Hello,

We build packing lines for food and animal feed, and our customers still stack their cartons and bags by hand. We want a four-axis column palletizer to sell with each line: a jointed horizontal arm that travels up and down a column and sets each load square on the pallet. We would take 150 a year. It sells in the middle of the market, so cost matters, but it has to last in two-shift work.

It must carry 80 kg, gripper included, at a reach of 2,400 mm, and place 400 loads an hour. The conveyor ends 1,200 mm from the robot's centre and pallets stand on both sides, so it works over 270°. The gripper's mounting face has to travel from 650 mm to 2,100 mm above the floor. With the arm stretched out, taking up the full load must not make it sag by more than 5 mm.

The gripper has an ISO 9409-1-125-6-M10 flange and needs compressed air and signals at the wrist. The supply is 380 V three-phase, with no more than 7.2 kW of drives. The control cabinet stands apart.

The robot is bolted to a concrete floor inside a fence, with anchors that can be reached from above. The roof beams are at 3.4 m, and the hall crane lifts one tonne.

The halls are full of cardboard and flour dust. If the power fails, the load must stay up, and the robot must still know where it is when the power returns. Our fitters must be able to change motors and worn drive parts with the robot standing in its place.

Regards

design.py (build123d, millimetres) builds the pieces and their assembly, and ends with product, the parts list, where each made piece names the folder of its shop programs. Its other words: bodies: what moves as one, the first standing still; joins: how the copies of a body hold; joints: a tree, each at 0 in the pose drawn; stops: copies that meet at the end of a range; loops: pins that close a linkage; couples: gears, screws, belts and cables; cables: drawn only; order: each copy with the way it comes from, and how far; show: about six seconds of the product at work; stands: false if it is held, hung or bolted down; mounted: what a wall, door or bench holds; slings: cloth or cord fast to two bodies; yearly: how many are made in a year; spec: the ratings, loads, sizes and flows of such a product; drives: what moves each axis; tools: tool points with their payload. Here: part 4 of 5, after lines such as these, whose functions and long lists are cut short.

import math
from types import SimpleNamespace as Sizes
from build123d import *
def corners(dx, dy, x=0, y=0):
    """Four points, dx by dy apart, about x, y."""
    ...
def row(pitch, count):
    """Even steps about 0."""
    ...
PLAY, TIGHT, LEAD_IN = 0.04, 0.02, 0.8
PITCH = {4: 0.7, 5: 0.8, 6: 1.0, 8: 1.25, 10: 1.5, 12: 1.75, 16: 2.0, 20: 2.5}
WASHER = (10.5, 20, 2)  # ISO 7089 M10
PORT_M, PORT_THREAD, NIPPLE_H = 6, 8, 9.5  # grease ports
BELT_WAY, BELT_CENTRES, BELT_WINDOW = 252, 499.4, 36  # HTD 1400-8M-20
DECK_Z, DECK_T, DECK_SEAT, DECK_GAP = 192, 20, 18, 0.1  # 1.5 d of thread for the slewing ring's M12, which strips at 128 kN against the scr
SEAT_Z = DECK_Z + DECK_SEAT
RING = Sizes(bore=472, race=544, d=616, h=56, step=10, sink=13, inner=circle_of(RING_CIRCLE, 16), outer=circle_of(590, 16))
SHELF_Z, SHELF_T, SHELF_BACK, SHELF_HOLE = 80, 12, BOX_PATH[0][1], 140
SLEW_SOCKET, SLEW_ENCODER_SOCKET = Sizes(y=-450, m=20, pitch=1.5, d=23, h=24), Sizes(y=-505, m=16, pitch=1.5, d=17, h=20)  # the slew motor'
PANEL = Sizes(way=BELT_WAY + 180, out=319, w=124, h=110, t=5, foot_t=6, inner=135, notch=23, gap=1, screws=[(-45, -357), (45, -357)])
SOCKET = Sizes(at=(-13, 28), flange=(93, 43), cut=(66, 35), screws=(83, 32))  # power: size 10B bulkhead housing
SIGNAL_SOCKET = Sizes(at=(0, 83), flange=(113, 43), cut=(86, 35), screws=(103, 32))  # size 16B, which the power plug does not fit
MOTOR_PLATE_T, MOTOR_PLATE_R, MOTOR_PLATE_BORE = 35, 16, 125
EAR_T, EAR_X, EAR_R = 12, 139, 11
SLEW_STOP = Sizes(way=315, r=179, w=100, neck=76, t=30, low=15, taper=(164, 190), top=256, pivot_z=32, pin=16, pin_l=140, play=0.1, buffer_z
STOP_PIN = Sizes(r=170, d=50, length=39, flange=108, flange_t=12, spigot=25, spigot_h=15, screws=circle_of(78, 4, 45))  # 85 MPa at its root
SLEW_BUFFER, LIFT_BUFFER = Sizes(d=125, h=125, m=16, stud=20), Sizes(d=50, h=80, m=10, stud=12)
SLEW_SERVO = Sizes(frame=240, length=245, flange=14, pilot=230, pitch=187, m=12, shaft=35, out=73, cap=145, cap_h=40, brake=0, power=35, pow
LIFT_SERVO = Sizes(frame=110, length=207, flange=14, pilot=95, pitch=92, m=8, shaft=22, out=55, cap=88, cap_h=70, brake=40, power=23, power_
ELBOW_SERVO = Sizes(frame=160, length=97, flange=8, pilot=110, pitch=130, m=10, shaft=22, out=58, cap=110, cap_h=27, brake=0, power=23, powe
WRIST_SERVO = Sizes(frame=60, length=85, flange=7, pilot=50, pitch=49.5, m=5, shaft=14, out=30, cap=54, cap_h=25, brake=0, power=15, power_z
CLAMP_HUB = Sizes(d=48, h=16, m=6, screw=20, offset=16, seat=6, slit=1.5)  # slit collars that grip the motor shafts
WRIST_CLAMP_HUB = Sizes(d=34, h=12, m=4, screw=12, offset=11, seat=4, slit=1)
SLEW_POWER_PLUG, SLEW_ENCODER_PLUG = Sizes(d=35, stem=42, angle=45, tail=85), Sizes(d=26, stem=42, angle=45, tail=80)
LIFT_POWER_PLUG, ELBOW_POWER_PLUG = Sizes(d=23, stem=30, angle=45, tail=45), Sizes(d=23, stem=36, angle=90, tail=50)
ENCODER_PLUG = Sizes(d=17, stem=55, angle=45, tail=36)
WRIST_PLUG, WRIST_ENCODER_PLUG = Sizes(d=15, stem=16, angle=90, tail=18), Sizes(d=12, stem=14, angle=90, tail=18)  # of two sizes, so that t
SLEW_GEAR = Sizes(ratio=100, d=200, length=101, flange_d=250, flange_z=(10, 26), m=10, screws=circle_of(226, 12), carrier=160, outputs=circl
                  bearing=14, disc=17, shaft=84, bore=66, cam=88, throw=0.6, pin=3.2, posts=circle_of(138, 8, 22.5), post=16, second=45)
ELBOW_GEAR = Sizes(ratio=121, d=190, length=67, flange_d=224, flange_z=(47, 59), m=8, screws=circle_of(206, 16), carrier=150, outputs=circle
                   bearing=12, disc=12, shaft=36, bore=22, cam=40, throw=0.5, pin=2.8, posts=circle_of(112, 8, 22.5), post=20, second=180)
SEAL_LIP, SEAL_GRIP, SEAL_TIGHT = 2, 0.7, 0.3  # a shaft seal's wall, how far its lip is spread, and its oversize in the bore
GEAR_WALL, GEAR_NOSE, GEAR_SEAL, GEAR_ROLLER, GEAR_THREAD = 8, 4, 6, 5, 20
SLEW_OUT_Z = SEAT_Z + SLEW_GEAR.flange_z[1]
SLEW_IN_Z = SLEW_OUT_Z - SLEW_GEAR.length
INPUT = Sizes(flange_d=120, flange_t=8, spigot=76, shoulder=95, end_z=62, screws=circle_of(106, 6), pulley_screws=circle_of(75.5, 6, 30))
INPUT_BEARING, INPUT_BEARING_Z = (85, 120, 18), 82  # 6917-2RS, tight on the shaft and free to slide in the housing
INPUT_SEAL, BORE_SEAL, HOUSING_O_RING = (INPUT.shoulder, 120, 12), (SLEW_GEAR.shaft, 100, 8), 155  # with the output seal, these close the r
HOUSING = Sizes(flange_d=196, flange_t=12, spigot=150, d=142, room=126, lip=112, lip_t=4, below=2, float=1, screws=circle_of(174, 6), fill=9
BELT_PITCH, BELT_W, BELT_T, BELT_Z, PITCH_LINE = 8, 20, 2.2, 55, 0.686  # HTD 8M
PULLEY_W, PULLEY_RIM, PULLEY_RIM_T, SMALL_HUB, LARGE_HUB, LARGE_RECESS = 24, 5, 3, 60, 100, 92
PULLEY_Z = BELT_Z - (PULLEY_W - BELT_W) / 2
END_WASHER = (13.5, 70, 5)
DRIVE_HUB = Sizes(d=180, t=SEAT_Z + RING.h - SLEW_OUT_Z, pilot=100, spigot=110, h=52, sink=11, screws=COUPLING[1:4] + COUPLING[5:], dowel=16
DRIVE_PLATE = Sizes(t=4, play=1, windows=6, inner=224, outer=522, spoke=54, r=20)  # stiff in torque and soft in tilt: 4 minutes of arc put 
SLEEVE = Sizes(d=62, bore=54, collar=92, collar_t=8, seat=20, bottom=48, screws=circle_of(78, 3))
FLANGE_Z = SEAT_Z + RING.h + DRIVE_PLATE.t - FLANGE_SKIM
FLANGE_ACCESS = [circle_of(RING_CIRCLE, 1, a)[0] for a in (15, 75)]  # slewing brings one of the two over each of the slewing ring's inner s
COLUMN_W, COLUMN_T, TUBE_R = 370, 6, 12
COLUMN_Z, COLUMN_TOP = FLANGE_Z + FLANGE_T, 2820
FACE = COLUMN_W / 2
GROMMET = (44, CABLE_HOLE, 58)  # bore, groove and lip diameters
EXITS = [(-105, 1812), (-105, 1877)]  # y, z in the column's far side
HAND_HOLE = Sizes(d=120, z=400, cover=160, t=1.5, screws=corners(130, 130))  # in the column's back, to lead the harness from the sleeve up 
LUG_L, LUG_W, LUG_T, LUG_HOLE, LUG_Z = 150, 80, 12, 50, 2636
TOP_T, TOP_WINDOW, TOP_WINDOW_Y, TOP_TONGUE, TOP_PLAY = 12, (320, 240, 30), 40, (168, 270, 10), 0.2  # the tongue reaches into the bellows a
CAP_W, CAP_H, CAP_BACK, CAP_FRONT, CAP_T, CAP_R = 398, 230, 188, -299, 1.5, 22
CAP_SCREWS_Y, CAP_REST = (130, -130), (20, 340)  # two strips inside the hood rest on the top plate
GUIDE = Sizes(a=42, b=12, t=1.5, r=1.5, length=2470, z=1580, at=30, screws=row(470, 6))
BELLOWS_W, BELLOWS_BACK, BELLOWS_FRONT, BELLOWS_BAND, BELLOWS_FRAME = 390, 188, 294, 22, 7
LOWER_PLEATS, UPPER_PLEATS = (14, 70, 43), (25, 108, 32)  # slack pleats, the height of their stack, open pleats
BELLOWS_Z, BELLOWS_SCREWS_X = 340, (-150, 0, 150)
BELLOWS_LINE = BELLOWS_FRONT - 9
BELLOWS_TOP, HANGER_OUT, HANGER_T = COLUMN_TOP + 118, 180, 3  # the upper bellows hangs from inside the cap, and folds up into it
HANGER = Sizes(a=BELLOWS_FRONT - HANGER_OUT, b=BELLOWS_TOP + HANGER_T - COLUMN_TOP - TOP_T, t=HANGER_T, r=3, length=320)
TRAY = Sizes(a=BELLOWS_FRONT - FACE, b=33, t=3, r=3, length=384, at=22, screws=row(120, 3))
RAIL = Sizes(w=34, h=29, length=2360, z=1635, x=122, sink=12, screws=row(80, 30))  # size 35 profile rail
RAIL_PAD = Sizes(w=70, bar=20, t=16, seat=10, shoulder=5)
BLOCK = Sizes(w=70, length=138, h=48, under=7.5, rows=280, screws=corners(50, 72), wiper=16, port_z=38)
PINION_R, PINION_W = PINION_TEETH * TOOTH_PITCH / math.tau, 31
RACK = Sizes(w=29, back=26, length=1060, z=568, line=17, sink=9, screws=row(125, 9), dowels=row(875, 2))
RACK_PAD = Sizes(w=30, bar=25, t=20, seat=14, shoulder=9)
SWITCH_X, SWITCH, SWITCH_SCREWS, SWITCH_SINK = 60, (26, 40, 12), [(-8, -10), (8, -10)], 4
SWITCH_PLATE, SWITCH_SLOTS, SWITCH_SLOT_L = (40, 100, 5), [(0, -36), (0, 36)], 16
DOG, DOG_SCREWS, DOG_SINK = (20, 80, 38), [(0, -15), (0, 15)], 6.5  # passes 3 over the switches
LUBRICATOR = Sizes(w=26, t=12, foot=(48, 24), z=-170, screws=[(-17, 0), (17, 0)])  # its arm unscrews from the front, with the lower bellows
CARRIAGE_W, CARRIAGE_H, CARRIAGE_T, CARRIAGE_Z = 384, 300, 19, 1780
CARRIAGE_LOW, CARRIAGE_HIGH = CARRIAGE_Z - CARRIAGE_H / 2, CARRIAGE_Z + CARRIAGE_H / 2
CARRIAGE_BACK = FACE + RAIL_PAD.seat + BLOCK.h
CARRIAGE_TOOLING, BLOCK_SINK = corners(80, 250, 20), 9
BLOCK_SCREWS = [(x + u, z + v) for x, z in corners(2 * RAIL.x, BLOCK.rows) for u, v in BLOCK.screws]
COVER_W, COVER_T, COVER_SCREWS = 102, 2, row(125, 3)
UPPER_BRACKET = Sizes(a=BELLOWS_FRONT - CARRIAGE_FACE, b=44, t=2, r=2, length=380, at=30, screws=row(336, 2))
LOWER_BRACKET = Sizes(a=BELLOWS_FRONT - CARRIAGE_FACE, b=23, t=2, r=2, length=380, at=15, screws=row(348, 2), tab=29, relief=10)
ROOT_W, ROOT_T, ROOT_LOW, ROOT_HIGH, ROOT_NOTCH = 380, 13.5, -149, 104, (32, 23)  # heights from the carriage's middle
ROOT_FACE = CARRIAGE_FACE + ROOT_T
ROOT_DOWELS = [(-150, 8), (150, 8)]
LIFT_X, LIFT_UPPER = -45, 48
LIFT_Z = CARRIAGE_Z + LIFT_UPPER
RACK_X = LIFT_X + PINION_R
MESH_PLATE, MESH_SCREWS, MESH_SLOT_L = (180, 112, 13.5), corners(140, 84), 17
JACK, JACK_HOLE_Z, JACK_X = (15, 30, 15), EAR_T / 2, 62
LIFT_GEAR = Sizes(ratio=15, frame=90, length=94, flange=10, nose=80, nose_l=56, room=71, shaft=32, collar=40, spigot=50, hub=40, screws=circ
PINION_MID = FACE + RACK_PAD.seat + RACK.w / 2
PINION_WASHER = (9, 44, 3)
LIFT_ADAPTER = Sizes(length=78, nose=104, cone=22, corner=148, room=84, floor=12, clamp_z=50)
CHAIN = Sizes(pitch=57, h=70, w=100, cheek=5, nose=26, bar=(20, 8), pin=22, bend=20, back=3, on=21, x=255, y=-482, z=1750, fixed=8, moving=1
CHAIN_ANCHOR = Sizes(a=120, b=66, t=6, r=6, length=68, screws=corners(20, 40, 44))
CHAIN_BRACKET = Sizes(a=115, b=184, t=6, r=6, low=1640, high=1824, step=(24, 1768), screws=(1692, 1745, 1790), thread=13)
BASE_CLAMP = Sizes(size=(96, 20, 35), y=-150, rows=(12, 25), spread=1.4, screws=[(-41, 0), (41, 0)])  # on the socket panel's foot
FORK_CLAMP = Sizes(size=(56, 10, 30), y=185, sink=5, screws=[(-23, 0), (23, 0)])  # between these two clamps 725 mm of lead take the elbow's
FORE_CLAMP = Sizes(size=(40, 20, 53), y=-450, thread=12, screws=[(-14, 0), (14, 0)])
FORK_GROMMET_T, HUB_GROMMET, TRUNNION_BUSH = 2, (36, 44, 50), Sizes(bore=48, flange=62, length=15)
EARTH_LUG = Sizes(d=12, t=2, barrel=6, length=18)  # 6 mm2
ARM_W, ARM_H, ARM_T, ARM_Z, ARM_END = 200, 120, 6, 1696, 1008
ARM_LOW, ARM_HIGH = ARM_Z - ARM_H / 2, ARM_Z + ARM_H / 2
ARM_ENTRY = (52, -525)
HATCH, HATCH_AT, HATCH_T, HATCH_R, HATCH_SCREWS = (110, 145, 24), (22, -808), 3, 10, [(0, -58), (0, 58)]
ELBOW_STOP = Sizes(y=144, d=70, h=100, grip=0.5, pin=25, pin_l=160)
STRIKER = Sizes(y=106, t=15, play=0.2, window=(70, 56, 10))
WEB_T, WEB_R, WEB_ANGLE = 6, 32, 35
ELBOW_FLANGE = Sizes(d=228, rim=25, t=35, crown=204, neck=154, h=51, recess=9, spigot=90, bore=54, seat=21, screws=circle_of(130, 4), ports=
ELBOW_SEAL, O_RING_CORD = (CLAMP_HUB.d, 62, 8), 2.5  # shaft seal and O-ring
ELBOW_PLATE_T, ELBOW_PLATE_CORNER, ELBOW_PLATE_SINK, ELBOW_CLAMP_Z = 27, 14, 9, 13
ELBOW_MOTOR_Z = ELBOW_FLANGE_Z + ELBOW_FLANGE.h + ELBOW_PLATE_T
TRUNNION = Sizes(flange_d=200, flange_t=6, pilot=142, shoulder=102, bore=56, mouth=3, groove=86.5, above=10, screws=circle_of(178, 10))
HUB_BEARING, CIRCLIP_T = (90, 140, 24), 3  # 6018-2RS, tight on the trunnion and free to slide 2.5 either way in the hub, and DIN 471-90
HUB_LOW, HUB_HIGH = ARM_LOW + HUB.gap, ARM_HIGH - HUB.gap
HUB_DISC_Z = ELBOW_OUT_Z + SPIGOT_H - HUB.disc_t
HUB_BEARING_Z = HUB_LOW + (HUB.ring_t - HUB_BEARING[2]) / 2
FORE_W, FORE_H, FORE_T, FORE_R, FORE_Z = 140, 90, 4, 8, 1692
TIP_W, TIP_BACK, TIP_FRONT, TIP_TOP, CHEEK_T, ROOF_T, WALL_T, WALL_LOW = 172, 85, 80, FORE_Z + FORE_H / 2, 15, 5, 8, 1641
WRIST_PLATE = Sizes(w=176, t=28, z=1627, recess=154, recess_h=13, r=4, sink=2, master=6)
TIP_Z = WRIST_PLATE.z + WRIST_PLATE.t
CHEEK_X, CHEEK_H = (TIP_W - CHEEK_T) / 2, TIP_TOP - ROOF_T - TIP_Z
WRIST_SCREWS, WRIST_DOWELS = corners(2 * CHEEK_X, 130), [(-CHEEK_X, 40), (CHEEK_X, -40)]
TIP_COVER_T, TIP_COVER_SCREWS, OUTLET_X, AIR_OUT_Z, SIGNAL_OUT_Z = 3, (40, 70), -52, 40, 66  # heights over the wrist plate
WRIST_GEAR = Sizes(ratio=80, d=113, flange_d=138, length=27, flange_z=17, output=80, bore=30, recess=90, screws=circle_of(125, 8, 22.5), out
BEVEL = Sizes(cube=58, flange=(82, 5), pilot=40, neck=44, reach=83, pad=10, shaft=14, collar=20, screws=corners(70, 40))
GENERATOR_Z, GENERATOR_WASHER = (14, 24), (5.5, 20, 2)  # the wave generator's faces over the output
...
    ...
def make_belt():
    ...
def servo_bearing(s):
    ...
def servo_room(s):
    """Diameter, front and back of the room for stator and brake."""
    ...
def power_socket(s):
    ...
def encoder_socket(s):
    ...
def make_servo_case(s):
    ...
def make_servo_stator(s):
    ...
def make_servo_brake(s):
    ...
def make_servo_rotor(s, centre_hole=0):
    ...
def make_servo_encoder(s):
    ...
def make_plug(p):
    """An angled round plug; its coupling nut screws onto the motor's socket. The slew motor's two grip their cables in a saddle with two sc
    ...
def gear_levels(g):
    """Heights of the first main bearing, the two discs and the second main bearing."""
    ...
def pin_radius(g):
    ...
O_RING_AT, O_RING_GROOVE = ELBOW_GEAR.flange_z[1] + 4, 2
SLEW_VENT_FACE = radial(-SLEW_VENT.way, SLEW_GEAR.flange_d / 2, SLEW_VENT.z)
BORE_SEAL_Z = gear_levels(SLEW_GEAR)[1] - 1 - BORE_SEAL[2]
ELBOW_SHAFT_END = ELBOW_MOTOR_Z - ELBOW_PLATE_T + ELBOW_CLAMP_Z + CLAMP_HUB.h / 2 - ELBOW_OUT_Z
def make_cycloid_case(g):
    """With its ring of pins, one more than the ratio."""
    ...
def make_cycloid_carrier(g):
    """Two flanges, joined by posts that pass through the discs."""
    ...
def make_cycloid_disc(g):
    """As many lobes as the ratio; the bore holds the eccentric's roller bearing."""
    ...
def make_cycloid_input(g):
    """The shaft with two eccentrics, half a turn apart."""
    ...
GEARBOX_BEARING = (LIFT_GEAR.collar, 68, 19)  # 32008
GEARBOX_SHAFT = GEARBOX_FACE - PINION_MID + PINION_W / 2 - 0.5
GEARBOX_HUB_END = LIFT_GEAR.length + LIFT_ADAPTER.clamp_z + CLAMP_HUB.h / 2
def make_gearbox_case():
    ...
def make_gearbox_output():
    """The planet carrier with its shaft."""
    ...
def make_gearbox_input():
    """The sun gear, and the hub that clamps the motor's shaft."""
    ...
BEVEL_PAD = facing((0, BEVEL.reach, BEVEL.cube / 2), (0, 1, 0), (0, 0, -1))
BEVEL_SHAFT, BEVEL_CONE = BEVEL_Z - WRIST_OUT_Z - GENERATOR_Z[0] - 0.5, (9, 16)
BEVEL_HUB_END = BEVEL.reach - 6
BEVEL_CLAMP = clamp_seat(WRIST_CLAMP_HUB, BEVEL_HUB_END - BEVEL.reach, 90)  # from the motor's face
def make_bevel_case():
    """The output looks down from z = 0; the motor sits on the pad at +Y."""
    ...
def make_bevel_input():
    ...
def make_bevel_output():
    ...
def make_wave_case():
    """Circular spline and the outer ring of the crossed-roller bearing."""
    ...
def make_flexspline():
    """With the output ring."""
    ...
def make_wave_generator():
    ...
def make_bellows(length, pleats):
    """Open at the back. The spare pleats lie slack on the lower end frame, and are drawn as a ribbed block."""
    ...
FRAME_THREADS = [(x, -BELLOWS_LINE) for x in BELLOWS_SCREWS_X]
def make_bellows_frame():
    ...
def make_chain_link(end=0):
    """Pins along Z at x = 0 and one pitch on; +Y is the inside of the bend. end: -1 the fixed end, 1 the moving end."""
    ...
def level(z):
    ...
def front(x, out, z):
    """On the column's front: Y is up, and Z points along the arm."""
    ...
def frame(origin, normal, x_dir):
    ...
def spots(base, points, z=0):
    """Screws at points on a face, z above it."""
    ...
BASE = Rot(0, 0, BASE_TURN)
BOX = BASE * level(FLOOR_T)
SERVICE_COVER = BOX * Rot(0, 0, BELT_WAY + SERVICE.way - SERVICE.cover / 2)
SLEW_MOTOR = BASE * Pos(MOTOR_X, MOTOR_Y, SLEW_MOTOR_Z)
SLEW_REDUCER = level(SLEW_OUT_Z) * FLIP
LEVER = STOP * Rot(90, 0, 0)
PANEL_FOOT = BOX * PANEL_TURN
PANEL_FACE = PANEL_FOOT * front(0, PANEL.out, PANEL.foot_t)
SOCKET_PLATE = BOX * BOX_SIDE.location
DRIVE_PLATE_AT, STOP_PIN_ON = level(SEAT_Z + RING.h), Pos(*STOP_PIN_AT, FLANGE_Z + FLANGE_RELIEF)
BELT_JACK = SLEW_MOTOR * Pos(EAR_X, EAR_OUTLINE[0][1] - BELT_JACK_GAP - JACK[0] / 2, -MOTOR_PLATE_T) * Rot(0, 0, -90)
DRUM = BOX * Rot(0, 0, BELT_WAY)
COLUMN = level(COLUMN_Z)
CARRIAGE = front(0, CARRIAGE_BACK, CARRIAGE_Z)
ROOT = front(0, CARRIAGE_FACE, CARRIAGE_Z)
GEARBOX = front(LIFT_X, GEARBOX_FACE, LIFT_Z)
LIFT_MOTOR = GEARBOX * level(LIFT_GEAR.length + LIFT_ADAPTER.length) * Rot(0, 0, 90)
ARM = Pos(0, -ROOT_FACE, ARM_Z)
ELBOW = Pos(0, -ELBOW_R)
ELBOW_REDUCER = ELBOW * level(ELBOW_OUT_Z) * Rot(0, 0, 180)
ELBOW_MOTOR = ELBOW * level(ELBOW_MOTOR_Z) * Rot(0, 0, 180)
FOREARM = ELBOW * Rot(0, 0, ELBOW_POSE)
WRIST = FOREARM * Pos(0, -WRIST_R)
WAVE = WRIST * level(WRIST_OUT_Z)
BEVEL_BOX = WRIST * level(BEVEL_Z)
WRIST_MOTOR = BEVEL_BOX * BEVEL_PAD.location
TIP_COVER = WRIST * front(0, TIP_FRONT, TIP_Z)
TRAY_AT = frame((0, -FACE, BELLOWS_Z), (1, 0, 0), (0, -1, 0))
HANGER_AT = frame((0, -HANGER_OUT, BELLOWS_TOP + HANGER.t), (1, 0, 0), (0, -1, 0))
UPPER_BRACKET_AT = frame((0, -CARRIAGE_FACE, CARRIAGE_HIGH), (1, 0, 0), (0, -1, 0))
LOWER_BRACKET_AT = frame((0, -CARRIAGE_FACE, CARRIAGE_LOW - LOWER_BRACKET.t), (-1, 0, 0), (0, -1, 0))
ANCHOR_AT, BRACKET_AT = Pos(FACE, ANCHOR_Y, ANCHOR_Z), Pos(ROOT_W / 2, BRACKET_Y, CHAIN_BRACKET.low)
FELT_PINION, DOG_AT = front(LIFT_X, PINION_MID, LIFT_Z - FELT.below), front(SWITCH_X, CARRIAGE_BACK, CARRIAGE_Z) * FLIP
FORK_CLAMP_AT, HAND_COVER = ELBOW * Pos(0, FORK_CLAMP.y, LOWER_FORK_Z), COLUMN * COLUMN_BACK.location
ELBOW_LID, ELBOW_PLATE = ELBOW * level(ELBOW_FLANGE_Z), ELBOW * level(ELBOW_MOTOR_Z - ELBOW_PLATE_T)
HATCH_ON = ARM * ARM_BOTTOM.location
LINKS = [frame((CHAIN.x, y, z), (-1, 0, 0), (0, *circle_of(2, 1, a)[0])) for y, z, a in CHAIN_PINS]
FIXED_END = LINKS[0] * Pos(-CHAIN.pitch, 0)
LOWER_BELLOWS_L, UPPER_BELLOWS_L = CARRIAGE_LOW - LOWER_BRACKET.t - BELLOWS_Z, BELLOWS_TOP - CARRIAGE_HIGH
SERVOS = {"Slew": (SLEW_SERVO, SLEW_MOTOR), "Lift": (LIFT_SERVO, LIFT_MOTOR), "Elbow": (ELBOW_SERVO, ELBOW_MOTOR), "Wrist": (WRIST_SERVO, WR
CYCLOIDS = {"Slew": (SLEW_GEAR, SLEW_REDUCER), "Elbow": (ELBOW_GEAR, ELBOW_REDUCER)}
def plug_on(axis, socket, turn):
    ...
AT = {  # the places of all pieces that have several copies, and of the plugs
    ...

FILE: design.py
    "Coupling screw": spots(DRIVE_PLATE_AT, DRIVE_HUB.screws, DRIVE_PLATE.t),
    "Coupling dowel": spots(DRIVE_PLATE_AT, DRIVE_HUB.dowels, DRIVE_PLATE.t - 30),
    "Stop pin screw": spots(STOP_PIN_ON * STOP_PIN_FACE.location, STOP_PIN.screws),
    "Hand cover screw": spots(HAND_COVER, HAND_HOLE.screws, HAND_HOLE.t),
    "Shelf washer": spots(BASE, SHELF_SCREWS, SHELF_Z + SHELF_T + EAR_T),
    "Shelf screw": spots(BASE, SHELF_SCREWS, SHELF_Z + SHELF_T + EAR_T + WASHER[2]),
    "Rail pad": [front(side * RAIL.x, FACE, RAIL.z) * Rot(0, 0, 90 * side) for side in (-1, 1)],
    "Rail": [front(side * RAIL.x, FACE + RAIL_PAD.seat, RAIL.z) for side in (-1, 1)],
    "Guide block": [front(x, FACE + RAIL_PAD.seat, CARRIAGE_Z + z) * Rot(0, 0, 180 * (x < 0)) for x, z in corners(2 * RAIL.x, BLOCK.rows)],
    "Rack": [front(RACK_X, FACE + RACK_PAD.seat, RACK.z + k * RACK.length) for k in range(2)],
    "Lifting lug": [COLUMN * Rot(0, 0, turn) * front(FACE, -LUG_T / 2, LUG_Z - COLUMN_Z) for turn in (0, 180)],
    "Bellows guide": [frame((side * (FACE + GUIDE.t), -FACE - GUIDE.t, GUIDE.z), (0, 0, side), (0, 1, 0)) for side in (1, -1)],
    "Switch plate": [front(SWITCH_X, FACE, z) for z in SWITCH_Z],
    "Limit switch": [front(SWITCH_X, FACE + SWITCH_PLATE[2], z) for z in SWITCH_Z],
    "Grommet": spots(COLUMN * COLUMN_RIGHT.location, EXITS) + spots(ARM * ARM_TOP.location, [ARM_ENTRY]),
    "Cap end": [front(0, -CAP_BACK, COLUMN_TOP), front(0, -CAP_FRONT - CAP_T, COLUMN_TOP)],
    "Cap rest": [Pos(x, 0, COLUMN_TOP + TOP_T) for x in row(CAP_W - 2 * CAP_T - CAP_REST[0], 2)],
    "Cap screw": [level(COLUMN_TOP) * rim.location * level(TOP_PLAY + CAP_T) for rim in TOP_EDGES],
    "Tray screw": spots(TRAY_AT * LEG_B.location * FLIP, [(z, -TRAY.at) for z in TRAY.screws], TRAY.t),
    "Bellows frame": [level(z) for z in (BELLOWS_Z, BELLOWS_Z + LOWER_BELLOWS_L - BELLOWS_FRAME, CARRIAGE_HIGH, BELLOWS_TOP - BELLOWS_FRAME)],
    "Tray frame screw": spots(level(BELLOWS_Z) * FLIP, [(x, BELLOWS_LINE) for x in BELLOWS_SCREWS_X], TRAY.t),
    "Lower frame screw": spots(level(CARRIAGE_LOW), FRAME_THREADS[::2]),
    "Upper frame screw": spots(level(CARRIAGE_HIGH) * FLIP, [(x, BELLOWS_LINE) for x in BELLOWS_SCREWS_X], UPPER_BRACKET.t),
    "Top frame screw": spots(level(BELLOWS_TOP), FRAME_THREADS, HANGER.t),
    "Lower bracket screw": spots(ROOT, CARRIAGE_M5[:2], LOWER_BRACKET.t),
    "Upper bracket screw": spots(ROOT, CARRIAGE_M6[:2], UPPER_BRACKET.t),
    "Block screw": spots(ROOT, BLOCK_SCREWS, -BLOCK_SINK),
    "Dog screw": spots(DOG_AT, DOG_SCREWS, DOG[2] - DOG_SINK),
    "Lubricator screw": spots(ROOT, LUBRICATOR_SCREWS),
    "Side cover": [frame((side * CARRIAGE_W / 2, -CARRIAGE_BACK - CARRIAGE_T / 2, CARRIAGE_Z), (side, 0, 0), (0, 1, 0)) for side in (1, -1)],
    "Root screw": [at for points, t in ROOT_COUNTERSINKS for at in spots(ROOT, points, t)],
    "Root dowel": spots(ROOT, ROOT_DOWELS, ROOT_T - 30),
    "Mesh washer": spots(GEARBOX, MESH_SCREWS),
    "Mesh screw": spots(GEARBOX, MESH_SCREWS, WASHER[2]),
    "Gearbox bearing": [GEARBOX * level(z) for z in (2 - LIFT_GEAR.nose_l, 12 - GEARBOX_BEARING[2])],
    "Gearbox screw": spots(GEARBOX, LIFT_GEAR.screws, LIFT_GEAR.flange),
    "Lift adapter screw": spots(GEARBOX, LIFT_GEAR.rear, LIFT_GEAR.length + LIFT_ADAPTER.floor),
    "Anchor screw": spots(COLUMN * COLUMN_RIGHT.location, COLUMN_HOLES[3][1], CHAIN_ANCHOR.t),
    "Chain bracket screw": spots(ROOT * ROOT_EDGE.location, [(z, 0) for z in CHAIN_BRACKET.screws], CHAIN_BRACKET.t),
    "Chain end screw": spots(ANCHOR_AT * LEG_A.location, ANCHOR_THREADS, 6) + spots(BRACKET_AT * LEG_A.location, BRACKET_THREADS, 6),
    "Chain link": LINKS[:-1],
    "Chain pin": [link * turn * level(CHAIN.w / 2 - 2 * CHAIN.cheek) for link in LINKS for turn in (Location(), FLIP)],
    "Hatch screw": spots(HATCH_ON, HATCH_SCREWS, HATCH[2] - 6),
    "Elbow flange screw": spots(ELBOW_LID, ELBOW_GEAR.screws, ELBOW_FLANGE.seat),
    "Elbow plate screw": spots(ELBOW * level(ELBOW_MOTOR_Z), ELBOW_FLANGE.screws, -ELBOW_PLATE_SINK),
    "Hub screw": spots(ELBOW * level(HUB_DISC_Z) * FLIP, ELBOW_GEAR.outputs),
    "Trunnion screw": spots(ELBOW * level(TRUNNION_Z) * FLIP, TRUNNION.screws, TRUNNION.flange_t),
    "Trunnion bush": [ELBOW * level(TRUNNION_Z + TRUNNION_CLIP + TRUNNION.above), ELBOW * level(TRUNNION_Z - TRUNNION.flange_t) * FLIP],
    "Fork clamp screw": spots(FORK_CLAMP_AT * FLIP, FORK_CLAMP.screws, FORK_CLAMP.size[2] - FORK_CLAMP.sink),
    "Forearm clamp screw": spots(FOREARM, FORE_CLAMP_SCREWS, FORE_Z + FORE_H / 2),
    "Lift clamp screw": [GEARBOX * clamp_seat(CLAMP_HUB, GEARBOX_HUB_END, 90).location],
    "Elbow clamp screw": [ELBOW_REDUCER * clamp_seat(CLAMP_HUB, ELBOW_SHAFT_END, 90).location],
    "Wrist clamp screw": [WRIST_MOTOR * BEVEL_CLAMP.location],
    "Blanking plug": [DRUM * DRUM_ACCESS.location, GEARBOX * level(LIFT_GEAR.length) * LIFT_ACCESS.location, ELBOW_PLATE * ELBOW_ACCESS.location, *spots(COLUMN, FLANGE_ACCESS)],
    "Screw plug": [level(HOUSING_Z) * HOUSING_PORTS[1].location, SLEW_REDUCER * SLEW_VENT_FACE.location, *spots(ELBOW_LID, ELBOW_FLANGE.ports[1:], ELBOW_FLANGE.t)],
    "Breather": [ELBOW_PLATE * BREATHER_FACE.location],
    "Wrist cheek": [WRIST * frame((x, 0, TIP_Z), (1, 0, 0), (0, 1, 0)) for x in (-CHEEK_X, CHEEK_X)],
    "Wrist plate screw": spots(WRIST * level(WRIST_PLATE.z) * FLIP, WRIST_SCREWS, -WRIST_PLATE.sink),
    "Wrist dowel": spots(WRIST, WRIST_DOWELS, WRIST_PLATE.z),
    "Wave screw": spots(BEVEL_BOX, WRIST_GEAR.screws),
    "Bevel screw": spots(BEVEL_BOX, BEVEL.screws, BEVEL.flange[1]),
    "Tool flange screw": spots(WAVE * FLIP, WRIST_GEAR.outputs, TOOL.t - TOOL.recess_h),
    "Wrist cover screw": spots(TIP_COVER, TIP_COVER_HOLES, TIP_COVER_T),
    "Slew power plug": [plug_on("Slew", power_socket, -8)],
    "Slew encoder plug": [plug_on("Slew", encoder_socket, -12)],
    "Lift power plug": [plug_on("Lift", power_socket, -90)],
    "Elbow power plug": [plug_on("Elbow", power_socket, -90)],
    "Encoder plug": [plug_on("Lift", encoder_socket, -130), plug_on("Elbow", encoder_socket, -90)],
    "Wrist plug": [plug_on("Wrist", power_socket, 120)],
    "Wrist encoder plug": [plug_on("Wrist", encoder_socket, 90)],
}
AT["Lift buffer"] = [block * BUFFER_FACE.location for block in AT["Buffer block"]] + [at * FLIP for at in spots(level(COLUMN_TOP), TOP_BUFFERS)]
AT["Slew buffer"] = [cheek * STOP_CHEEK_FACE.location for cheek in AT["Stop cheek"]]

AT["Grease nipple"] = [  # slew reducer, slewing ring, elbow reducer, felt pinion, and the four guide blocks behind the side covers
    level(HOUSING_Z) * HOUSING_PORTS[0].location, level(SEAT_Z) * RING_NIPPLE.location, *spots(ELBOW_LID, ELBOW_FLANGE.ports[:1], ELBOW_FLANGE.t), CARRIAGE * Pos(0, LUBRICATOR.z),
    *[block * BLOCK_PORTS[k % 2].location for k, block in enumerate(AT["Guide block"])]]
AT["Earth screw"] = [lug * level(EARTH_LUG.t) for lug in AT["Earth lug"]]
AT["Generator screw"] = [WAVE * level(GENERATOR_Z[0]) * FLIP * level(GENERATOR_WASHER[2])]
AT["Rail screw"] = [at for rail in AT["Rail"] for at in spots(rail, [(0, y) for y in RAIL.screws], RAIL.h - RAIL.sink)]
AT["Rack screw"] = [at for rack in AT["Rack"] for at in spots(rack, [(RACK.line, RACK.length / 2 + y) for y in RACK.screws], RACK.w - RACK.sink)]
AT["Rack dowel"] = [at for rack in AT["Rack"] for at in spots(rack, [(RACK.line, RACK.length / 2 + y) for y in RACK.dowels], RACK.w - 40)]
AT["Guide screw"] = [at for wall, points, _, _ in COLUMN_HOLES[1:3] for at in spots(COLUMN * wall.location, points, GUIDE.t)]
AT["Switch plate screw"] = [at for plate in AT["Switch plate"] for at in spots(plate, SWITCH_SLOTS, SWITCH_PLATE[2])]
AT["Switch screw"] = [at for switch in AT["Limit switch"] for at in spots(switch, SWITCH_SCREWS, SWITCH[2] - SWITCH_SINK)]
AT["Cover screw"] = [at for cover in AT["Side cover"] for at in spots(cover, [(0, z) for z in COVER_SCREWS], COVER_T)]
for axis, (servo, place) in SERVOS.items():
    AT[f"{axis} motor bearing"] = [place * level(z) for z in (2, servo_room(servo)[2])]
    AT[f"{axis} motor screw"] = spots(place, corners(servo.pitch, servo.pitch), servo.flange)
for axis, (gear, place) in CYCLOIDS.items():
    first, one, two, second = gear_levels(gear)
    AT[f"{axis} main bearing"] = [place * level(z) for z in (first, second)]
    AT[f"{axis} disc"] = AT[f"{axis} eccentric bearing"] = [place * Pos(gear.throw, 0, one), place * Pos(-gear.throw, 0, two) * Rot(0, 0, gear.second)]
AT["Pulley bolt"] = [SLEW_MOTOR * level(PULLEY_Z - PULLEY_RIM_T - SLEW_MOTOR_Z) * FLIP * level(END_WASHER[2])]
AT["Pinion bolt"] = [front(LIFT_X, PINION_MID - PINION_W / 2, LIFT_Z) * FLIP * level(PINION_WASHER[2])]
AT["Jack screw"] = [front(JACK_X, ROOT_FACE, LIFT_Z) * JACK_FACE.location]
AT["Belt jack screw"] = [BELT_JACK * JACK_FACE.location]

SCREWS = {  # name: standard, thread, length
    "Socket screw": ("ISO4762", 4, 10), "Ring screw": ("ISO4762", 12, 55), "Flange screw": ("ISO4762", 12, 50), "Slew reducer screw": ("ISO4762", 10, 35),
    "Input shaft screw": ("ISO4762", 6, 20), "Housing screw": ("ISO4762", 8, 25), "Pulley screw": ("ISO4762", 5, 16), "Drive hub screw": ("ISO4762", 10, 35),
    "Shelf screw": ("ISO4762", 10, 25), "Slew motor screw": ("ISO4762", 12, 40), "Pulley bolt": ("ISO4017", 12, 30), "Rail screw": ("ISO4762", 8, 35),
    "Rack screw": ("ISO4762", 8, 30), "Guide screw": ("ISO7380", 4, 8), "Switch plate screw": ("ISO4762", 5, 10), "Switch screw": ("ISO4762", 4, 12),
    "Cap screw": ("ISO7380", 5, 10), "Tray screw": ("ISO7380", 6, 10), "Tray frame screw": ("ISO7380", 4, 8), "Lower frame screw": ("ISO7380", 4, 8),
    "Upper frame screw": ("ISO7380", 4, 8), "Top frame screw": ("ISO7380", 4, 8), "Lower bracket screw": ("ISO4762", 5, 10), "Upper bracket screw": ("ISO4762", 6, 12),
    "Block screw": ("ISO4762", 8, 20), "Dog screw": ("ISO4762", 6, 40), "Lubricator screw": ("ISO4762", 5, 30), "Cover screw": ("ISO7380", 5, 10),
    "Root screw": ("ISO10642", 12, 30), "Mesh screw": ("ISO4762", 10, 30), "Jack screw": ("ISO4762", 6, 40), "Gearbox screw": ("ISO4762", 6, 20),
    "Lift adapter screw": ("ISO4762", 6, 20), "Lift motor screw": ("ISO4762", 8, 30), "Pinion bolt": ("ISO4017", 8, 20), "Anchor screw": ("ISO4762", 6, 12),
    "Chain bracket screw": ("ISO4762", 5, 16), "Chain end screw": ("ISO7380", 6, 12), "Hatch screw": ("ISO4762", 5, 25), "Elbow flange screw": ("ISO4762", 8, 50),
    "Elbow plate screw": ("ISO4762", 8, 30), "Elbow motor screw": ("ISO4762", 10, 25), "Hub screw": ("ISO4762", 10, 35), "Trunnion screw": ("ISO4762", 10, 20),
    "Wrist plate screw": ("ISO4762", 8, 40), "Wave screw": ("ISO4762", 6, 30), "Bevel screw": ("ISO4762", 5, 12), "Wrist motor screw": ("ISO4762", 5, 16),
    "Tool flange screw": ("ISO10642", 6, 25), "Wrist cover screw": ("ISO7380", 5, 10), "Generator screw": ("ISO4762", 5, 12), "Sleeve screw": ("ISO4762", 5, 16),
    "Service screw": ("ISO7380", 5, 8), "Clamp screw": ("ISO4762", 5, 40), "Earth screw": ("ISO4762", 6, 8), "Belt box screw": ("ISO7380", 5, 10),
    "Belt jack screw": ("ISO4762", 6, 40), "Coupling screw": ("ISO4762", 12, 30), "Hand cover screw": ("ISO7380", 5, 8), "Fork clamp screw": ("ISO4762", 5, 35),
    "Forearm clamp screw": ("ISO7380", 5, 12), "Lift clamp screw": ("ISO4762", CLAMP_HUB.m, CLAMP_HUB.screw), "Elbow clamp screw": ("ISO4762", CLAMP_HUB.m, CLAMP_HUB.screw),
    "Wrist clamp screw": ("ISO4762", WRIST_CLAMP_HUB.m, WRIST_CLAMP_HUB.screw), "Panel screw": ("ISO4762", 6, 12), "Stop pin screw": ("ISO10642", 10, 30),
}


def placed(name, piece):
    return [at * piece for at in AT[name]]


def screws(name):
    standard, m, length = SCREWS[name]
    make = {"ISO4762": make_cap_screw, "ISO7380": make_button_screw, "ISO10642": make_flat_screw, "ISO4017": make_hex_bolt}[standard]
    return placed(name, make(m, length))


if __name__ == "__main__":
    assembly = Compound(children=[
        # base
        BASE * make_floor_plate(),  # Floor plate-1
        *placed("Anchor pad", make_anchor_pad()),  # Anchor pad
        DRUM * make_drum(),  # Drum-1
        SERVICE_COVER * make_service_cover(),  # Service cover-1
        *screws("Service screw"),  # Service screw
        *placed("Base rib", make_base_rib()),  # Base rib
        level(DECK_Z) * make_deck(),  # Deck-1
        BOX * make_belt_box(),  # Belt box-1
        *screws("Belt box screw"),  # Belt box screw
        *placed("Shelf post", make_shelf_post()),  # Shelf post
        SOCKET_PLATE * make_socket_plate(),  # Socket plate-1
        *placed("Slew socket", make_bulkhead(SLEW_SOCKET.d, SLEW_SOCKET.h, SLEW_SOCKET.m)),  # Slew socket
        *placed("Slew encoder socket", make_bulkhead(SLEW_ENCODER_SOCKET.d, SLEW_ENCODER_SOCKET.h, SLEW_ENCODER_SOCKET.m)),  # Slew encoder socket
        BASE * level(SHELF_Z) * make_motor_shelf(),  # Motor shelf-1
        LEVER * make_slew_stop(),  # Slew stop-1
        *placed("Stop cheek", make_stop_cheek()),  # Stop cheek
        *placed("Stop lug", make_stop_lug()),  # Stop lug
        LEVER * STOP_PIVOT.location * level(-(SLEW_STOP.w + SLEW_STOP.pin_l) / 2) * make_dowel(SLEW_STOP.pin, SLEW_STOP.pin_l),  # Stop pivot-1
        PANEL_FOOT * make_panel_foot(),  # Panel foot-1
        PANEL_FACE * make_socket_panel(),  # Socket panel-1
        *screws("Panel screw"),  # Panel screw
        *placed("Socket", make_socket(SOCKET)),  # Socket
        *placed("Signal socket", make_socket(SIGNAL_SOCKET)),  # Signal socket
        *screws("Socket screw"),  # Socket screw
        *placed("Air fitting", make_bulkhead(15, 18)),  # Air fitting
        *placed("Gland", make_gland()),  # Gland
        PANEL_FOOT * Pos(0, BASE_CLAMP.y, PANEL.foot_t) * make_base_clamp(),  # Base clamp-1
        *screws("Clamp screw"),  # Clamp screw
        *placed("Earth lug", make_earth_lug()),  # Earth lug
        *screws("Earth screw"),  # Earth screw
        *placed("Slew buffer", make_buffer(SLEW_BUFFER)),  # Slew buffer
        # grease points and plugs, here and on the arm
        *placed("Grease nipple", make_nipple()),  # Grease nipple
        *placed("Screw plug", make_screw_plug()),  # Screw plug
        *placed("Blanking plug", make_blanking_plug()),  # Blanking plug
        # slew drive
        SLEW_MOTOR * level(-MOTOR_PLATE_T) * make_slew_motor_plate(),  # Slew motor plate-1
        *placed("Shelf washer", make_ring(*WASHER)),  # Shelf washer
        *screws("Shelf screw"),  # Shelf screw
        BELT_JACK * make_jack_block(),  # Belt jack block-1
        *screws("Belt jack screw"),  # Belt jack screw
        SLEW_MOTOR * make_servo_case(SLEW_SERVO),  # Slew motor case-1
        SLEW_MOTOR * make_servo_stator(SLEW_SERVO),  # Slew stator-1
        SLEW_MOTOR * make_servo_rotor(SLEW_SERVO, 12),  # Slew rotor-1
        SLEW_MOTOR * make_servo_encoder(SLEW_SERVO),  # Slew encoder-1
        *placed("Slew motor bearing", make_ring(*servo_bearing(SLEW_SERVO))),  # Slew motor bearing
        *screws("Slew motor screw"),  # Slew motor screw
        *placed("Slew power plug", make_plug(SLEW_POWER_PLUG)),  # Slew power plug
        *placed("Slew encoder plug", make_plug(SLEW_ENCODER_PLUG)),  # Slew encoder plug
        SLEW_MOTOR * level(PULLEY_Z - SLEW_MOTOR_Z) * make_motor_pulley(),  # Motor pulley-1
        SLEW_MOTOR * level(PULLEY_Z - SLEW_MOTOR_Z) * FLIP * make_pulley_flange(),  # Pulley flange-1
        AT["Pulley bolt"][0] * FLIP * make_ring(*END_WASHER),  # Pulley washer-1
        *screws("Pulley bolt"),  # Pulley bolt
        BASE * Rot(0, 0, BELT_WAY) * level(BELT_Z) * make_belt(),  # Belt-1
        level(PULLEY_Z) * make_reducer_pulley(),  # Reducer pulley-1
        *screws("Pulley screw"),  # Pulley screw
        level(INPUT.end_z) * make_input_shaft(),  # Input shaft-1
        *screws("Input shaft screw"),  # Input shaft screw
        level(INPUT_BEARING_Z) * make_bearing_ring(INPUT_BEARING, False),  # Input bearing inner-1
        level(INPUT_BEARING_Z) * make_bearing_ring(INPUT_BEARING, True),  # Input bearing outer-1
        level(HOUSING_Z) * make_bearing_housing(),  # Bearing housing-1
        level(HOUSING_Z + INPUT_SEAL_Z) * make_shaft_seal(*INPUT_SEAL),  # Slew input seal-1
        level(SLEW_IN_Z + O_RING_GROOVE / 2) * make_o_ring(HOUSING_O_RING),  # Slew O-ring-1
        *screws("Housing screw"),  # Housing screw
        SLEW_REDUCER * make_cycloid_case(SLEW_GEAR),  # Slew reducer case-1
        SLEW_REDUCER * make_cycloid_carrier(SLEW_GEAR),  # Slew carrier-1
        SLEW_REDUCER * make_cycloid_input(SLEW_GEAR),  # Slew eccentric shaft-1
        *placed("Slew disc", make_cycloid_disc(SLEW_GEAR)),  # Slew disc
        *placed("Slew eccentric bearing", make_ring(SLEW_GEAR.cam, SLEW_GEAR.cam + 2 * GEAR_ROLLER, SLEW_GEAR.disc)),  # Slew eccentric bearing
        *placed("Slew main bearing", make_ring(SLEW_GEAR.carrier, 2 * pin_radius(SLEW_GEAR), SLEW_GEAR.bearing)),  # Slew main bearing
        SLEW_REDUCER * level(GEAR_NOSE) * make_shaft_seal(SLEW_GEAR.carrier, 2 * pin_radius(SLEW_GEAR), GEAR_SEAL),  # Slew output seal-1
        SLEW_REDUCER * level(BORE_SEAL_Z) * make_shaft_seal(*BORE_SEAL),  # Slew bore seal-1
        *screws("Slew reducer screw"),  # Slew reducer screw
        level(SLEW_OUT_Z) * make_drive_hub(),  # Drive hub-1
        *screws("Drive hub screw"),  # Drive hub screw
        DRIVE_PLATE_AT * make_drive_plate(),  # Drive plate-1
        *placed("Coupling dowel", make_dowel(DRIVE_HUB.dowel, 30)),  # Coupling dowel
        *screws("Coupling screw"),  # Coupling screw
        level(SLEEVE.bottom) * make_cable_sleeve(),  # Cable sleeve-1
        *screws("Sleeve screw"),  # Sleeve screw
        level(SEAT_Z) * make_slewing_ring(False),  # Slewing ring inner-1
        level(SEAT_Z) * make_slewing_ring(True),  # Slewing ring outer-1
        *screws("Ring screw"),  # Ring screw
        # column
        level(FLANGE_Z) * make_column_flange(),  # Column flange-1
        *screws("Flange screw"),  # Flange screw
        STOP_PIN_ON * make_stop_pin(),  # Stop pin-1
        *screws("Stop pin screw"),  # Stop pin screw
        COLUMN * make_column(),  # Column-1
        HAND_COVER * make_hand_cover(),  # Hand cover-1
        *screws("Hand cover screw"),  # Hand cover screw
        *placed("Rail pad", make_rail_pad()),  # Rail pad
        front(RACK_X + RACK.line, FACE, RACK.z + RACK.length) * Rot(0, 0, -90) * make_rack_pad(),  # Rack pad-1
        *placed("Buffer block", make_buffer_block()),  # Buffer block
        *placed("Lift buffer", make_buffer(LIFT_BUFFER)),  # Lift buffer
        *placed("Lifting lug", make_lifting_lug()),  # Lifting lug
        level(LUG_Z) * make_lug_tie(),  # Lug tie-1
        level(COLUMN_TOP) * make_top_plate(),  # Top plate-1
        HANGER_AT * make_bellows_hanger(),  # Bellows hanger-1
        front(0, -CAP_BACK, COLUMN_TOP) * make_cap_hood(),  # Cap hood-1
        *placed("Cap end", make_cap_end()),  # Cap end
        *placed("Cap rest", make_cap_rest()),  # Cap rest
        *screws("Cap screw"),  # Cap screw
        *placed("Rail", make_rail()),  # Rail
        *screws("Rail screw"),  # Rail screw
        *placed("Rack", make_rack()),  # Rack
        *screws("Rack screw"),  # Rack screw
        *placed("Rack dowel", make_dowel(8, 40)),  # Rack dowel
        *placed("Switch plate", make_switch_plate()),  # Switch plate
        *screws("Switch plate screw"),  # Switch plate screw
        *placed("Limit switch", make_limit_switch()),  # Limit switch
        *screws("Switch screw"),  # Switch screw
        *placed("Grommet", make_grommet(*GROMMET, COLUMN_T)),  # Grommet
        # bellows
        *placed("Bellows guide", make_bellows_guide()),  # Bellows guide
        *screws("Guide screw"),  # Guide screw
        TRAY_AT * make_bellows_tray(),  # Bellows tray-1
        *screws("Tray screw"),  # Tray screw
        level(BELLOWS_Z) * make_bellows(LOWER_BELLOWS_L, LOWER_PLEATS),  # Lower bellows-1
        level(CARRIAGE_HIGH) * make_bellows(UPPER_BELLOWS_L, UPPER_PLEATS),  # Upper bellows-1
        *placed("Bellows frame", make_bellows_frame()),  # Bellows frame
        LOWER_BRACKET_AT * make_lower_bracket(),  # Lower bracket-1
        UPPER_BRACKET_AT * make_upper_bracket(),  # Upper bracket-1
        *screws("Tray frame screw"),  # Tray frame screw
        *screws("Lower frame screw"),  # Lower frame screw
        *screws("Upper frame screw"),  # Upper frame screw
        *screws("Top frame screw"),  # Top frame screw
        *screws("Lower bracket screw"),  # Lower bracket screw
        *screws("Upper bracket screw"),  # Upper bracket screw
        # carriage and lift drive
        *placed("Guide block", make_guide_block()),  # Guide block
        CARRIAGE * make_carriage_plate(),  # Carriage plate-1
        *placed("Side cover", make_side_cover()),  # Side cover
        DOG_AT * make_switch_dog(),  # Switch dog-1
        CARRIAGE * make_lubricator(),  # Lubricator-1
        FELT_PINION * make_lubricator_felt(),  # Lubricator felt-1
        *screws("Block screw"),  # Block screw
        *screws("Cover screw"),  # Cover screw
        *screws("Dog screw"),  # Dog screw
        *screws("Lubricator screw"),  # Lubricator screw
        GEARBOX * level(-MESH_PLATE[2]) * make_mesh_plate(),  # Mesh plate-1
        *placed("Mesh washer", make_ring(*WASHER)),  # Mesh washer
        GEARBOX * make_gearbox_case(),  # Gearbox case-1
        GEARBOX * make_gearbox_output(),  # Gearbox output-1
        GEARBOX * Rot(0, 0, 90) * make_gearbox_input(),  # Gearbox input-1
        *placed("Gearbox bearing", make_ring(*GEARBOX_BEARING)),  # Gearbox bearing
        front(LIFT_X, PINION_MID, LIFT_Z) * make_pinion(),  # Pinion-1
        AT["Pinion bolt"][0] * FLIP * make_ring(*PINION_WASHER),  # Pinion washer-1
        GEARBOX * level(LIFT_GEAR.length) * make_lift_adapter(),  # Lift adapter-1
        *screws("Mesh screw"),  # Mesh screw
        *screws("Jack screw"),  # Jack screw
        *screws("Gearbox screw"),  # Gearbox screw
        *screws("Pinion bolt"),  # Pinion bolt
        *screws("Lift adapter screw"),  # Lift adapter screw
        *screws("Lift clamp screw"),  # Lift clamp screw
        LIFT_MOTOR * make_servo_case(LIFT_SERVO),  # Lift motor case-1
        LIFT_MOTOR * make_servo_stator(LIFT_SERVO),  # Lift stator-1
        LIFT_MOTOR * make_servo_rotor(LIFT_SERVO),  # Lift rotor-1
        LIFT_MOTOR * make_servo_encoder(LIFT_SERVO),  # Lift encoder-1
        *placed("Lift motor bearing", make_ring(*servo_bearing(LIFT_SERVO))),  # Lift motor bearing
        *screws("Lift motor screw"),  # Lift motor screw
        LIFT_MOTOR * make_servo_brake(LIFT_SERVO),  # Lift brake-1
        *placed("Lift power plug", make_plug(LIFT_POWER_PLUG)),  # Lift power plug
        *placed("Encoder plug", make_plug(ENCODER_PLUG)),  # Encoder plug
        # cable chain
        ANCHOR_AT * make_chain_anchor(),  # Chain anchor-1
        BRACKET_AT * make_chain_bracket(),  # Chain bracket-1
        FIXED_END * make_chain_link(-1),  # Chain fixed end-1
        LINKS[-1] * make_chain_link(1),  # Chain moving end-1
        *placed("Chain link", make_chain_link()),  # Chain link
        *placed("Chain pin", make_ring(0, CHAIN.pin, 2 * CHAIN.cheek + 0.5)),  # Chain pin
        *screws("Anchor screw"),  # Anchor screw
        *screws("Chain bracket screw"),  # Chain bracket screw
        *screws("Chain end screw"),  # Chain end screw
        *placed("Chain clamp", make_chain_clamp()),  # Chain clamp
        # inner arm
        ROOT * make_root_plate(),  # Root plate-1
        front(JACK_X, ROOT_FACE, LIFT_Z) * make_jack_block(),  # Jack block-1
        ARM * make_arm_tube(),  # Arm tube-1
        ARM * level(ARM_H / 2) * make_doubler(),  # Doubler-1
        ELBOW * level(ARM_HIGH) * make_upper_fork(),  # Upper fork-1
        ELBOW * level(LOWER_FORK_Z) * make_lower_fork(),  # Lower fork-1
        Pos(0, -ARM_END - WEB_T * math.sin(math.radians(WEB_ANGLE)), ARM_LOW) * make_fork_web(),  # Fork web-1
        HATCH_ON * make_cable_hatch(),  # Cable hatch-1
        ELBOW * Pos(0, ELBOW_STOP.y, LOWER_FORK_Z) * make_dowel(ELBOW_STOP.pin + TIGHT, ELBOW_STOP.pin_l),  # Elbow stop pin-1
        ELBOW * Pos(0, ELBOW_STOP.y, ARM_LOW) * make_ring(ELBOW_STOP.pin - ELBOW_STOP.grip, ELBOW_STOP.d, ELBOW_STOP.h),  # Elbow buffer-1
        ELBOW * level(LOWER_FORK_Z) * make_fork_grommet(),  # Fork grommet-1
        FORK_CLAMP_AT * make_fork_clamp(),  # Fork clamp-1
        *screws("Fork clamp screw"),  # Fork clamp screw
        *placed("Root dowel", make_dowel(10, 30)),  # Root dowel
        *screws("Root screw"),  # Root screw
        *screws("Hatch screw"),  # Hatch screw
        # elbow
        ELBOW_REDUCER * make_cycloid_case(ELBOW_GEAR),  # Elbow reducer case-1
        ELBOW_REDUCER * make_cycloid_carrier(ELBOW_GEAR),  # Elbow carrier-1
        ELBOW_REDUCER * make_cycloid_input(ELBOW_GEAR),  # Elbow eccentric shaft-1
        *placed("Elbow disc", make_cycloid_disc(ELBOW_GEAR)),  # Elbow disc
        *placed("Elbow eccentric bearing", make_ring(ELBOW_GEAR.cam, ELBOW_GEAR.cam + 2 * GEAR_ROLLER, ELBOW_GEAR.disc)),  # Elbow eccentric bearing
        *placed("Elbow main bearing", make_ring(ELBOW_GEAR.carrier, 2 * pin_radius(ELBOW_GEAR), ELBOW_GEAR.bearing)),  # Elbow main bearing
        ELBOW_REDUCER * level(GEAR_NOSE) * make_shaft_seal(ELBOW_GEAR.carrier, 2 * pin_radius(ELBOW_GEAR), GEAR_SEAL),  # Elbow output seal-1
        ELBOW_REDUCER * level(O_RING_AT) * make_o_ring(ELBOW_GEAR.d - 4),  # Elbow O-ring-1
        ELBOW_LID * make_elbow_flange(),  # Elbow flange-1
        ELBOW_LID * level(ELBOW_FLANGE.recess + ELBOW_SEAL[2]) * FLIP * make_shaft_seal(*ELBOW_SEAL),  # Elbow shaft seal-1
        ELBOW_PLATE * make_elbow_motor_plate(),  # Elbow motor plate-1

        *placed("Breather", make_breather()),  # Breather
        *screws("Elbow clamp screw"),  # Elbow clamp screw
        ELBOW_MOTOR * make_servo_case(ELBOW_SERVO),  # Elbow motor case-1
        ELBOW_MOTOR * make_servo_stator(ELBOW_SERVO),  # Elbow stator-1
        ELBOW_MOTOR * make_servo_rotor(ELBOW_SERVO),  # Elbow rotor-1
        ELBOW_MOTOR * make_servo_encoder(ELBOW_SERVO),  # Elbow encoder-1
        *placed("Elbow motor bearing", make_ring(*servo_bearing(ELBOW_SERVO))),  # Elbow motor bearing
        *screws("Elbow motor screw"),  # Elbow motor screw
        *placed("Elbow power plug", make_plug(ELBOW_POWER_PLUG)),  # Elbow power plug
        ELBOW * level(TRUNNION_Z) * make_trunnion(),  # Trunnion-1
        *placed("Trunnion bush", make_trunnion_bush()),  # Trunnion bush
        ELBOW * level(HUB_BEARING_Z) * make_bearing_ring(HUB_BEARING, False),  # Hub bearing inner-1
        ELBOW * level(HUB_BEARING_Z) * make_bearing_ring(HUB_BEARING, True),  # Hub bearing outer-1
        ELBOW * level(HUB_BEARING_Z + HUB_BEARING[2]) * make_circlip(),  # Circlip-1
        *screws("Elbow flange screw"),  # Elbow flange screw
        *screws("Elbow plate screw"),  # Elbow plate screw
        *screws("Hub screw"),  # Hub screw
        *screws("Trunnion screw"),  # Trunnion screw
        # forearm
        FOREARM * level(HUB_LOW) * make_hub_shell(),  # Hub shell-1
        ELBOW * level(HUB_DISC_Z) * make_hub_disc(),  # Hub disc-1
        ELBOW * level(HUB_LOW) * make_hub_ring(),  # Hub ring-1
        FOREARM * level(FORE_Z) * make_forearm_tube(),  # Forearm tube-1
        FOREARM * front(0, STRIKER.y, FORE_Z) * make_striker_rib(),  # Striker rib-1
        FOREARM * level(HUB_LOW) * HUB_WINDOW.location * make_grommet(*HUB_GROMMET, HUB_WALL),  # Hub grommet-1
        FOREARM * Pos(0, FORE_CLAMP.y, FORE_Z + FORE_H / 2 - FORE_T) * make_forearm_clamp(),  # Forearm clamp-1
        *screws("Forearm clamp screw"),  # Forearm clamp screw
        FOREARM * front(0, FORE_END, FORE_Z) * make_wrist_wall(),  # Wrist wall-1
        *placed("Wrist cheek", make_wrist_cheek()),  # Wrist cheek
        WRIST * level(TIP_TOP - ROOF_T) * make_wrist_roof(),  # Wrist roof-1
        TIP_COVER * make_wrist_cover(),  # Wrist cover-1
        TIP_COVER * Pos(*OUTLETS[1], TIP_COVER_T) * make_bulkhead(13, 14),  # Gripper socket-1
        # wrist
        WRIST * level(WRIST_PLATE.z) * make_wrist_plate(),  # Wrist plate-1
        *placed("Wrist dowel", make_dowel(6, 40)),  # Wrist dowel
        WAVE * make_wave_case(),  # Circular spline-1
        WAVE * make_flexspline(),  # Flexspline-1
        WAVE * make_wave_generator(),  # Wave generator-1
        WAVE * level(GENERATOR_Z[0]) * FLIP * make_ring(*GENERATOR_WASHER),  # Generator washer-1
        *screws("Generator screw"),  # Generator screw
        WAVE * level(WRIST_GEAR.length) * make_wrist_adapter(),  # Wrist adapter-1
        BEVEL_BOX * make_bevel_case(),  # Bevel case-1
        BEVEL_BOX * level(BEVEL.cube / 2) * FLIP * make_bevel_output(),  # Bevel output-1
        WRIST_MOTOR * level(-BEVEL.reach) * make_bevel_input(),  # Bevel input-1
        WRIST_MOTOR * make_servo_case(WRIST_SERVO),  # Wrist motor case-1
        WRIST_MOTOR * make_servo_stator(WRIST_SERVO),  # Wrist stator-1
        WRIST_MOTOR * make_servo_rotor(WRIST_SERVO),  # Wrist rotor-1
        WRIST_MOTOR * make_servo_encoder(WRIST_SERVO),  # Wrist encoder-1
        *placed("Wrist motor bearing", make_ring(*servo_bearing(WRIST_SERVO))),  # Wrist motor bearing
        *screws("Wrist motor screw"),  # Wrist motor screw
        *placed("Wrist plug", make_plug(WRIST_PLUG)),  # Wrist plug
        *placed("Wrist encoder plug", make_plug(WRIST_ENCODER_PLUG)),  # Wrist encoder plug
        *screws("Wrist clamp screw"),  # Wrist clamp screw
        WAVE * level(-TOOL.t) * make_tool_flange(),  # Tool flange-1
        WAVE * level(TOOL.recess_h + 1 - TOOL.t) * make_ring(0, TOOL.bore + SEAL_TIGHT, TOOL_CAP_T),  # Sealing cap-1
        *screws("Wrist plate screw"),  # Wrist plate screw
        *screws("Wave screw"),  # Wave screw
        *screws("Bevel screw"),  # Bevel screw
        *screws("Tool flange screw"),  # Tool flange screw
        *screws("Wrist cover screw"),  # Wrist cover screw
    ])


# ================================================================ the product
ORANGE, WHITE, BLACK, MOTOR_BLACK = "#dd8a2e paint", "#e4e4e2 paint", "#161c20 paint", "#1b1c22 paint"
S235, S355, C45, SHEET, ALUMINIUM = "mild steel S235", "structural steel S355", "steel C45", "steel DC01", "aluminium 6061-T6"
MADE = [  # material, finish, pieces
    (S235, BLACK, "Floor plate, Anchor pad, Drum, Base rib, Deck, Shelf post, Socket plate, Socket panel, Panel foot, Motor shelf, Stop lug, Bellows tray, Chain anchor, Chain bracket"),
    (S355, BLACK, "Slew stop, Stop cheek"),
    (S235, WHITE, "Column flange, Rail pad, Rack pad, Buffer block, Lifting lug, Lug tie, Top plate, Carriage plate"),
    (S355, WHITE, "Column"),
    (SHEET, BLACK, "Service cover, Belt box"),
    (SHEET, WHITE, "Hand cover, Bellows guide, Bellows hanger, Upper bracket, Lower bracket"),
    (SHEET, ORANGE, "Cap hood, Cap end, Cap rest, Side cover"),
    (S355, "blackened steel", "Drive plate"),
    (S235, ORANGE, "Root plate, Jack block, Doubler, Upper fork, Lower fork, Fork web, Striker rib, Wrist wall, Wrist cheek, Wrist roof, Wrist cover, Wrist plate, Mesh plate"),
    (S355, ORANGE, "Arm tube, Forearm tube, Hub shell, Hub disc, Hub ring"),
    (C45, ORANGE, "Trunnion"),
    (C45, "blackened steel", "Input shaft, Drive hub, Stop pin, Tool flange"),
    (S235, "zinc steel", "Switch plate, Switch dog, Pulley flange"),
    (ALUMINIUM, "aluminium", "Slew motor plate, Motor pulley, Reducer pulley, Bearing housing, Elbow motor plate, Wrist adapter"),
    (ALUMINIUM, "#2c3038 paint", "Lift adapter, Elbow flange"),
    ("acetal (POM)", "white plastic", "Cable sleeve"),
    ("PA12", "#7a2420 plastic", "Cable hatch"),
]
pieces = {name: {"folder": name.lower().replace(" ", "_"), "material": material, "finish": finish} for material, finish, names in MADE for name in names.split(", ")}
pieces["Belt jack block"] = pieces["Jack block"] | {"finish": BLACK}


def threads(plane, points, m, depth, male=False, pitch=None):
    """Threads that run from a face into it; a male one runs the same way, out of its shoulder."""
    return [{"male": male, "d": m, "pitch": pitch or PITCH[m], "from": plane.from_local_coords((x, y, 0)), "to": plane.from_local_coords((x, y, -depth))} for x, y in points]


def buy(unit, parts):
    """parts: name: material, finish, grams and threads."""
    for name, (material, finish, grams, *tapped_holes) in parts.items():
        pieces[name] = {"bought": unit, "material": material, "finish": finish, "grams": grams, "threads": [t for group in tapped_holes for t in group]}


def socket_thread(socket, d):
    return threads(socket.offset(d / 2), [(0, 0)], d, d / 2, True, 1)


def clamp_thread(s, end, turn=0):
    return threads(clamp_seat(s, end, turn).offset(-s.seat - s.slit / 2), [(0, 0)], s.m, s.screw - s.seat + 1)


def port_threads(*faces):
    return [thread for face in faces for thread in threads(face, [(0, 0)], PORT_M, PORT_THREAD)]


CENTRE, HARD, RUBBER, PA = [(0, 0)], "bearing steel 100Cr6", "rubber NBR", "PA6-GF30"
for axis, rating, grams in (("Slew", "2.3 kW 2000 rpm", (14000, 12000, 6500, 800, 280)), ("Lift", "3 kW 3000 rpm with 18 N m spring-applied brake 24 V", (3000, 3000, 2200, 500, 90)),
                            ("Elbow", "1.5 kW 2000 rpm", (3400, 3100, 2000, 400, 90)), ("Wrist", "400 W 3000 rpm", (380, 400, 340, 110, 30))):
    s = SERVOS[axis][0]
    buy(f"AC servo motor {s.frame} frame 380 V {rating}, multi-turn absolute encoder", {
        f"{axis} motor case": (ALUMINIUM, MOTOR_BLACK, grams[0], socket_thread(power_socket(s), s.power)),
        f"{axis} stator": ("copper", "copper", grams[1]),
        f"{axis} rotor": (C45, "steel", grams[2], threads(UNDERSIDE.offset(s.out), CENTRE, 12, 28) if axis == "Slew" else []),
        f"{axis} encoder": (ALUMINIUM, "#34343c paint", grams[3], socket_thread(encoder_socket(s), s.encoder)),
        f"{axis} motor bearing": (HARD, "steel", grams[4]),
        **({"Lift brake": (C45, "blackened steel", 1200)} if s.brake else {})})
for axis, grams in (("Slew", (7900, 4550, 2400, 2100, 150, 550, 50)), ("Elbow", (3200, 4900, 1200, 1700, 50, 450, 45))):
    g, hollow = CYCLOIDS[axis][0], axis == "Slew"
    buy(f"{'hollow ' * hollow}cycloidal reducer {g.ratio}:1, case {g.d}, with main bearings and seal", {
        f"{axis} reducer case": (HARD, "#9a9ca0 paint", grams[0], threads(top(g.length), HOUSING.screws, 8, 16) + port_threads(SLEW_VENT_FACE) if hollow else []),
        f"{axis} carrier": (HARD, "steel", grams[1], threads(UNDERSIDE, g.outputs, 10, GEAR_THREAD)),
        f"{axis} eccentric shaft": (HARD, "steel", grams[2], threads(top(g.length), INPUT.screws, 6, 14) if hollow else clamp_thread(CLAMP_HUB, ELBOW_SHAFT_END, 90)),
        f"{axis} disc": (HARD, "steel", grams[3]),
        f"{axis} eccentric bearing": (HARD, "brass", grams[4]),
        f"{axis} main bearing": (HARD, "steel", grams[5]),
        f"{axis} output seal": (RUBBER, "black rubber", grams[6]),
        **({"Slew bore seal": (RUBBER, "black rubber", 25)} if hollow else {})})
# At the lift's peak the pinion takes 223 N m, 7.5 kN across and 2.5 kN along its shaft, and each key's flank 120 MPa; the brake gives 270 N m.
buy("planetary gearbox 90 frame 15:1 for rack drives, 180 N m, 300 N m peak, taper-roller output bearings 32008 for 10 kN radial and 5 kN axial at the pinion", {
    "Gearbox case": (ALUMINIUM, "#e6ddd2 paint", 2000, threads(top(LIFT_GEAR.length), LIFT_GEAR.rear, 6, 12)),
    "Gearbox output": (HARD, "steel", 1900, threads(UNDERSIDE.offset(GEARBOX_SHAFT), CENTRE, 8, 20)),
    "Gearbox input": (HARD, "steel", 730, clamp_thread(CLAMP_HUB, GEARBOX_HUB_END)), "Gearbox bearing": (HARD, "steel", 270)})
buy("helical rack and pinion set, module 3, 20 teeth, hardened and ground, with felt lubricating pinion on its arm", {
    "Rack": (C45, "blackened steel", 5940), "Pinion": ("case-hardening steel 16MnCr5", "steel", 560), "Lubricator felt": ("felt", "felt", 30),
    "Lubricator": (ALUMINIUM, "aluminium", 140, threads(top(0), LUBRICATOR_SCREWS, 5, LUBRICATOR.t), threads(top(0), [(0, LUBRICATOR.z)], PORT_M, PORT_THREAD))})
buy("bevel gearbox 1:1 for a 60 frame servo", {
    "Bevel case": (ALUMINIUM, "aluminium", 460, threads(BEVEL_PAD, corners(WRIST_SERVO.pitch, WRIST_SERVO.pitch), 5, BEVEL.pad)),
    "Bevel input": (HARD, "steel", 245, clamp_thread(WRIST_CLAMP_HUB, BEVEL_HUB_END, 90)), "Bevel output": (HARD, "steel", 70, threads(top(BEVEL.cube / 2 + BEVEL_SHAFT), CENTRE, 5, 12))})
buy("strain wave reducer size 32 80:1, flat, with crossed-roller bearing", {
    "Circular spline": (HARD, "blackened steel", 1240), "Flexspline": (HARD, "steel", 440, threads(UNDERSIDE, WRIST_GEAR.outputs, 6, 11)), "Wave generator": (HARD, "steel", 330)})
buy("four-point slewing ring bearing 616 x 472 x 56, sealed", {
    "Slewing ring inner": ("alloy steel 42CrMo4", "blackened steel", 19000), "Slewing ring outer": ("alloy steel 42CrMo4", "blackened steel", 18500, threads(top(RING.h), RING.outer, 12, 28), port_threads(RING_NIPPLE))})
buy("ball bearing 6917-2RS", {"Input bearing inner": (HARD, "steel", 270), "Input bearing outer": (HARD, "steel", 280)})
buy("ball bearing 6018-2RS", {"Hub bearing inner": (HARD, "steel", 560), "Hub bearing outer": (HARD, "steel", 600)})
buy("cable chain 70 x 100, pitch 57, bend radius 160", {
    "Chain link": (PA, "#1c1c22 plastic", 115), "Chain fixed end": (PA, "#1c1c22 plastic", 200), "Chain moving end": (PA, "#1c1c22 plastic", 180), "Chain pin": (PA, "#d9a620 plastic", 5)})
